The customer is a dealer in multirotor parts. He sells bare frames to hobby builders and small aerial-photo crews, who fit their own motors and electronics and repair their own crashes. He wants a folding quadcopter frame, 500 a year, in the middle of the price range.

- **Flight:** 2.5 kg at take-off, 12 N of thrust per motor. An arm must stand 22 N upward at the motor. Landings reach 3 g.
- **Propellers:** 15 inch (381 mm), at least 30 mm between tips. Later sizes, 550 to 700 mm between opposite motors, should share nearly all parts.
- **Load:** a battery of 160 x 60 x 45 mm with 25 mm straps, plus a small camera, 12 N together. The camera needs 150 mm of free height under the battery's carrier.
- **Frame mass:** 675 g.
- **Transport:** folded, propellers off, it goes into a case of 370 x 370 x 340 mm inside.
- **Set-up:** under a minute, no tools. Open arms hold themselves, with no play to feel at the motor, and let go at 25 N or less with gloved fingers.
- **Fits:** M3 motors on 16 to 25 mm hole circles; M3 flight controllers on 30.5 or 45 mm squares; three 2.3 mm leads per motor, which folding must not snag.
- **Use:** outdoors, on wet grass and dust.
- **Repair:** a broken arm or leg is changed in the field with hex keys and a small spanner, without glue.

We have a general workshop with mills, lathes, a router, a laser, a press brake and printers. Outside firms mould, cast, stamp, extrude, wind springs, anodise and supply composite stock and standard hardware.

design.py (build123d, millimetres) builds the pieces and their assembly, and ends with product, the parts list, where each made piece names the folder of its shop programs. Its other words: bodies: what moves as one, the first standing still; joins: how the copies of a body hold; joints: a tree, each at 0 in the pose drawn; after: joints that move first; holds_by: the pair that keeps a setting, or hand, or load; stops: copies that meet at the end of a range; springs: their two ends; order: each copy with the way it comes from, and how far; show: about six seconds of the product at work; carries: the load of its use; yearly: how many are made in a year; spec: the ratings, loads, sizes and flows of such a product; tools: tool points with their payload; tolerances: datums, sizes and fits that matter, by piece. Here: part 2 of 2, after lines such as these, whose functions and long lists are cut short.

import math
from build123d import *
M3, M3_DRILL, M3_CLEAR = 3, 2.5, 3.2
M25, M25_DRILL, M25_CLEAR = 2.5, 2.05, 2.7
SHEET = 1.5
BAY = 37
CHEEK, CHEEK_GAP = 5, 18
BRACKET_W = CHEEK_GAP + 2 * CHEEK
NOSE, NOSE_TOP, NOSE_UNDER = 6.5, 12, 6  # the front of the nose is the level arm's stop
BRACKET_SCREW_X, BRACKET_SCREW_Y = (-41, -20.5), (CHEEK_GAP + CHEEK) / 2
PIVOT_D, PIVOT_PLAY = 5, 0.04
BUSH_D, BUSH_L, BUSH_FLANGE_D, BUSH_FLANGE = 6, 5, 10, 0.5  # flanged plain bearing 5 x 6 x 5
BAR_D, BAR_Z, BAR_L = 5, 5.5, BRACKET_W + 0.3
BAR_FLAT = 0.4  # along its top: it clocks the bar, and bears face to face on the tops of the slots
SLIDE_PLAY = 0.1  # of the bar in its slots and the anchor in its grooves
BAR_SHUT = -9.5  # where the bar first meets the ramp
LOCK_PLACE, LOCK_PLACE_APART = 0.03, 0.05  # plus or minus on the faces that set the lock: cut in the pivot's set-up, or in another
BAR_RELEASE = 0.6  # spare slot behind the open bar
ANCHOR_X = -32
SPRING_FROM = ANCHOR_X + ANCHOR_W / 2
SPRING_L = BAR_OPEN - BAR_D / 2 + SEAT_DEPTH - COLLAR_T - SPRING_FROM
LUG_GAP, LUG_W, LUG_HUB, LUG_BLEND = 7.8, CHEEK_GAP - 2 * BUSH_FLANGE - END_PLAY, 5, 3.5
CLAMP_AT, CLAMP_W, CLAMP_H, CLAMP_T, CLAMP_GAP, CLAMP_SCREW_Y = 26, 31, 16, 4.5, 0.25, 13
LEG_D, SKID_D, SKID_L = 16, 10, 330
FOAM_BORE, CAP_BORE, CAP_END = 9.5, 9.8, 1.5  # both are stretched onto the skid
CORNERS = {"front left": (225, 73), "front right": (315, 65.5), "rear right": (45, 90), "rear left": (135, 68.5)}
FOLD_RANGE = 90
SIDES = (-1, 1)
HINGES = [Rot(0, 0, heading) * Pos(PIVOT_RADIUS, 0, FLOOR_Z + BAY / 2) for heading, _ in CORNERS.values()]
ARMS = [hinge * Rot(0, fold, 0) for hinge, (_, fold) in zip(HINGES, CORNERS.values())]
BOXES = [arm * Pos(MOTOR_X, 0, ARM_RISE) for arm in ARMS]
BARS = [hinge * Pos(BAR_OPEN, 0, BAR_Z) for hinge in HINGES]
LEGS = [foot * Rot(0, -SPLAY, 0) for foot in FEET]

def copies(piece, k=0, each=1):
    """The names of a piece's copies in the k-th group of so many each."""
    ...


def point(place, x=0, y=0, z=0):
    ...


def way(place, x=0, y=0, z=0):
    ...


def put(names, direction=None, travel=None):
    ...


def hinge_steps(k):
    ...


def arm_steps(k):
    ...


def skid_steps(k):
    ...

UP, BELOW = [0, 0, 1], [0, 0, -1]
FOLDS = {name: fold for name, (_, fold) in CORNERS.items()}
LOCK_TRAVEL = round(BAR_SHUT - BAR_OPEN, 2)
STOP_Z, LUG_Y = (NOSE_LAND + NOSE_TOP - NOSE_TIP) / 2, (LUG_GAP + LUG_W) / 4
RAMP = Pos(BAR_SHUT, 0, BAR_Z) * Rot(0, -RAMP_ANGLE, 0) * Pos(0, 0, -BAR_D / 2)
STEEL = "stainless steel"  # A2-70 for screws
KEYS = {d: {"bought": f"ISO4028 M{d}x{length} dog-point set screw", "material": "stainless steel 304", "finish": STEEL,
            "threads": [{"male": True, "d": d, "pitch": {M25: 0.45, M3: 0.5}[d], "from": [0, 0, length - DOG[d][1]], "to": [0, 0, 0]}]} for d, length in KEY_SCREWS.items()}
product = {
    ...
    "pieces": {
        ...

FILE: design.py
        "End cap": {"bought": "push-on end cap for 10 mm tube", "material": "rubber EPDM", "finish": "black rubber"},
        "Pivot bush": {"bought": "flanged plain bearing bush 5 x 6 x 5", "material": "PA6-GF30", "finish": "black plastic"},  # a fibre-filled, self-lubricating bearing plastic for 80 MPa
        "Deck spacer": {"bought": "nylon spacer 2.7 x 5 x 3", "material": "PA6", "finish": "black plastic"},
        "Key pin": {"bought": "spring pin ISO8752 2x8", "material": "stainless spring steel 301", "finish": "stainless steel"},
        "Arm key screw": KEYS[M25],
        "Leg key screw": KEYS[M3],
        "Plate screw": {"bought": "ISO7380 M3x6", "finish": STEEL},
        "Foot screw": {"bought": "ISO7380 M3x10", "finish": STEEL},
        "Post screw": {"bought": "ISO7380 M3x8", "finish": STEEL},
        "Anchor screw": {"bought": "ISO7380 M3x10", "finish": STEEL},
        "Pivot screw": {"bought": "ISO7380 M3x4", "finish": STEEL},
        "Leg screw": {"bought": "ISO7380 M2.5x5", "finish": STEEL},
        "Deck screw": {"bought": "ISO7380 M2.5x10", "finish": STEEL},
        "Arm pinch screw": {"bought": "ISO4762 M2.5x10", "finish": STEEL},
        "Leg pinch screw": {"bought": "ISO4762 M2.5x10", "finish": STEEL},
        "Tee screw": {"bought": "ISO4762 M2.5x25", "finish": STEEL},
        "Skid screw": {"bought": "ISO4762 M2.5x20", "finish": STEEL},
        "Box screw": {"bought": "ISO4762 M2.5x40", "finish": STEEL},
        "Box nut": {"bought": "ISO10511 M2.5", "finish": STEEL},
        "Deck nut": {"bought": "ISO10511 M2.5", "finish": STEEL},
        "Tee nut": {"bought": "ISO10511 M2.5", "finish": STEEL},
        "Pivot washer": {"bought": "ISO7089 M3", "finish": STEEL},
    },
    "bodies": {
        "frame": ["Bottom plate-1"],
        **{f"{name} arm": [copy for piece, each in (("Arm socket", 1), ("Pivot bush", 2), ("Arm pinch screw", 2), ("Arm key screw", 2), ("Arm tube", 1),
                                                    ("Tube clamp", 4), ("Key pin", 1), ("Motor plate", 1), ("Under plate", 1), ("Box screw", 4), ("Box nut", 4))
                           for copy in copies(piece, k, each)] for k, name in enumerate(CORNERS)},
        **{f"{name} slide": copies("Lock bar", k) + copies("Knob", k, 2) + copies("Guide pin", k) for k, name in enumerate(CORNERS)},
    },
    # The knobs, the guide pins and all screws in tapped metal are also set with medium threadlocker
    # A lock nut, greased against seizing, runs at up to 0.25 N m. Box screws take 0.45 N m in all (400 N at least), tee and skid screws 0.4 (300 N at least);
    # pinch screws take 0.5 N m, and key screws 0.1. Every clamp is backed by a key screw, pin or bolt through its tube.
    "joins": [
        *[[bush, f"Arm socket-{k + 1}", "press"] for k in range(4) for bush in copies("Pivot bush", k, 2)],
        *[[f"Key pin-{k + 1}", copies("Tube clamp", k, 4)[0], "press"] for k in range(4)],
        *[[f"Arm tube-{k + 1}", grip, "clamp"] for k in range(4) for grip in copies("Arm socket", k) + copies("Tube clamp", k, 4)],
        *[[f"Leg tube-{k + 1}", grip, "clamp"] for k in range(2) for grip in copies("Leg socket", k) + copies("Skid tee", k, 2)],
        *[[f"Skid tube-{k + 1}", grip, "clamp"] for k in range(2) for grip in copies("Skid tee", k, 2)],
        *[[soft, f"Skid tube-{k + 1}", "press"] for k in range(2) for soft in copies("Foam sleeve", k, 2) + copies("End cap", k, 2)],  # stretched on
    ],
    # The bar locks an arm only when it is level; a folded arm is steadied by the bar's friction on the cam, and can be knocked down to its stop.
    # Ramps, slots and guide pins get PTFE grease (friction 0.10 to 0.17) before the bar goes in; the cams are left dry.
    # Under the grease, ramps and slots are hard anodised with a PTFE filling.
    "joints": [
        *[{"name": f"{name} fold", "type": "hinge", "on": "frame", "moves": f"{name} arm", "at": point(HINGES[k]), "axis": way(HINGES[k], y=1),
           "range": [-fold, FOLD_RANGE - fold], "holds_by": [f"Lock bar-{k + 1}", f"Arm socket-{k + 1}"]} for k, (name, fold) in enumerate(FOLDS.items())],
        *[{"name": f"{name} lock", "type": "slide", "on": "frame", "moves": f"{name} slide", "at": point(BARS[k]), "axis": way(HINGES[k], x=1),
           "range": [-BAR_RELEASE, LOCK_TRAVEL], "after": {f"{name} fold": -fold}} for k, (name, fold) in enumerate(FOLDS.items())],
    ],
    "stops": [
        *[{"joint": f"{name} fold", "at": end, "between": [f"Arm socket-{k + 1}", f"Hinge bracket-{k + 1}"]}
          for k, (name, fold) in enumerate(FOLDS.items()) for end in (-fold, FOLD_RANGE - fold)],
        *[{"joint": f"{name} lock", "at": end, "between": [f"Lock bar-{k + 1}", f"{piece}-{k + 1}"]}
          for k, name in enumerate(CORNERS) for end, piece in ((-BAR_RELEASE, "Hinge bracket"), (LOCK_TRAVEL, "Arm socket"))],
    ],
    "springs": [{"copy": f"Lock spring-{k + 1}", "from": ["frame", point(HINGES[k], SPRING_FROM, 0, BAR_Z)],
                 "to": [f"{name} slide", point(HINGES[k], SPRING_FROM + SPRING_L, 0, BAR_Z)]} for k, name in enumerate(CORNERS)],
    # Stop lands, flange, ramps, slot tops and the bar's flat set how far the bar wedges in; they are held to the pivot, as anodised.
    "tolerances": {
        "Hinge bracket": {"general": "ISO 2768-mK", "datums": [[0, -BRACKET_W / 2, STOP_Z], [PIVOT_D / 2, -BRACKET_SCREW_Y, 0], [ANCHOR_X, -BRACKET_SCREW_Y, -BAY / 2]],
                          "features": [*[{"at": [NOSE, s * BRACKET_SCREW_Y, STOP_Z], "place": LOCK_PLACE} for s in SIDES],
                                       *[{"at": [BAR_SHUT, s * BRACKET_SCREW_Y, BAR_Z + (BAR_D + SLIDE_PLAY) / 2 - BAR_FLAT], "place": LOCK_PLACE_APART} for s in SIDES]]},
        "Arm socket": {"general": "ISO 2768-mK", "datums": [[0, -LUG_W / 2, -LUG_HUB], [BUSH_D / 2, -LUG_Y, 0], [NOSE, -CHEEK_GAP / 2, STOP_Z]],
                       "features": [{"at": [NOSE, CHEEK_GAP / 2, STOP_Z], "place": LOCK_PLACE_APART},
                                    *[{"at": point(RAMP, y=s * LUG_Y), "place": LOCK_PLACE} for s in SIDES]]},
        "Lock bar": {"general": "ISO 2768-mK", "features": [{"at": [0, BAR_FLAT - BAR_D / 2, BRACKET_SCREW_Y], "place": LOCK_PLACE}]},
    },
    "order": [
        put(["Bottom plate-1"]),
        put(copies("Leg socket", 0, 2), BELOW, 20),
        put(copies("Leg screw", 0, 8), UP, 10),
        put(copies("Deck spacer", 0, 4), UP, 10),
        put(["Deck plate-1"], UP, 10),
        put(copies("Deck screw", 0, 4), UP, 14),
        put(copies("Deck nut", 0, 4), BELOW, 8),
        put(copies("Tray post", 0, 4), BELOW, 10),
        put(copies("Post screw", 0, 4), UP, 12),
        *[step for k in range(4) for step in (
            {"group": f"hinge {k + 1}", "steps": hinge_steps(k)},
            put([f"@hinge {k + 1}"], UP, 50),
            put(copies("Plate screw", 8 + k, 2) + copies("Foot screw", k, 2), BELOW, 14))],
        put(["Top plate-1"], UP, 15),
        put(copies("Plate screw", 0, 16), UP, 10),
        put(["Battery tray-1"], BELOW, 15),
        put(copies("Post screw", 1, 4), BELOW, 12),
        *[step for k in range(2) for step in (
            {"group": f"gear {k + 1}", "steps": skid_steps(k)},
            put([f"@gear {k + 1}"], way(LEGS[k], z=-1), 35),
            *[put([name], way(LEGS[k], y=s), 6) for name, s in zip(copies("Leg key screw", k, 2), SIDES)],
            put(copies("Leg pinch screw", k, 2), way(LEGS[k], y=-1), 14))],
        *[step for k in range(4) for step in (
            {"group": f"arm {k + 1}", "steps": arm_steps(k)},
            put([f"@arm {k + 1}"], way(ARMS[k], x=1), 35),
            *[put([name], way(ARMS[k], y=s), 6) for name, s in zip(copies("Arm key screw", k, 2), SIDES)],
            put(copies("Arm pinch screw", k, 2), way(ARMS[k], y=-1), 14))],
    ],
    "show": [
        {"move": {f"{name} fold": -fold for name, fold in FOLDS.items()}, "seconds": 2},
        {"move": {f"{name} lock": LOCK_TRAVEL for name in CORNERS}, "seconds": 0.4},
        {"move": {f"{name} lock": LOCK_TRAVEL for name in CORNERS}, "seconds": 0.8},
        {"move": {f"{name} lock": 0 for name in CORNERS}, "seconds": 0.6},
        {"move": {f"{name} fold": FOLD_RANGE - fold for name, fold in FOLDS.items()}, "seconds": 1.8},
        {"move": {f"{name} fold": 0 for name in CORNERS}, "seconds": 0.6},
    ],
    "tools": [{"on": f"Motor plate-{k + 1}", "at": point(BOXES[k], z=CLAMP_H + SHEET), "payload_kg": 0.15} for k in range(4)],  # a motor with its propeller
    "carries": [{"on": ["Battery tray-1"], "newtons": 12}],  # a four-cell 10 Ah pack and a small camera
    "spec": {
        "grams": 675,
        "size": [None, SKID_L + 2 * CAP_END, 305],
        "loads": [
            {"joint": "front left fold", "newtons": 22},  # 4 N m at the motor axis, nearly twice full thrust; the four hinges are alike
            {"on": "Motor plate-3", "newtons": 12, "way": way(BOXES[2], z=1), "at": point(BOXES[2], z=CLAMP_H + SHEET)},  # one motor's full thrust
            {"on": "Battery tray-1", "newtons": 36, "way": BELOW},  # the tray's load in a landing at 3 g
            {"on": "Leg socket-1", "newtons": 37, "way": BELOW},  # half of the 2.5 kg craft on each gear in that landing
        ],
    },
}
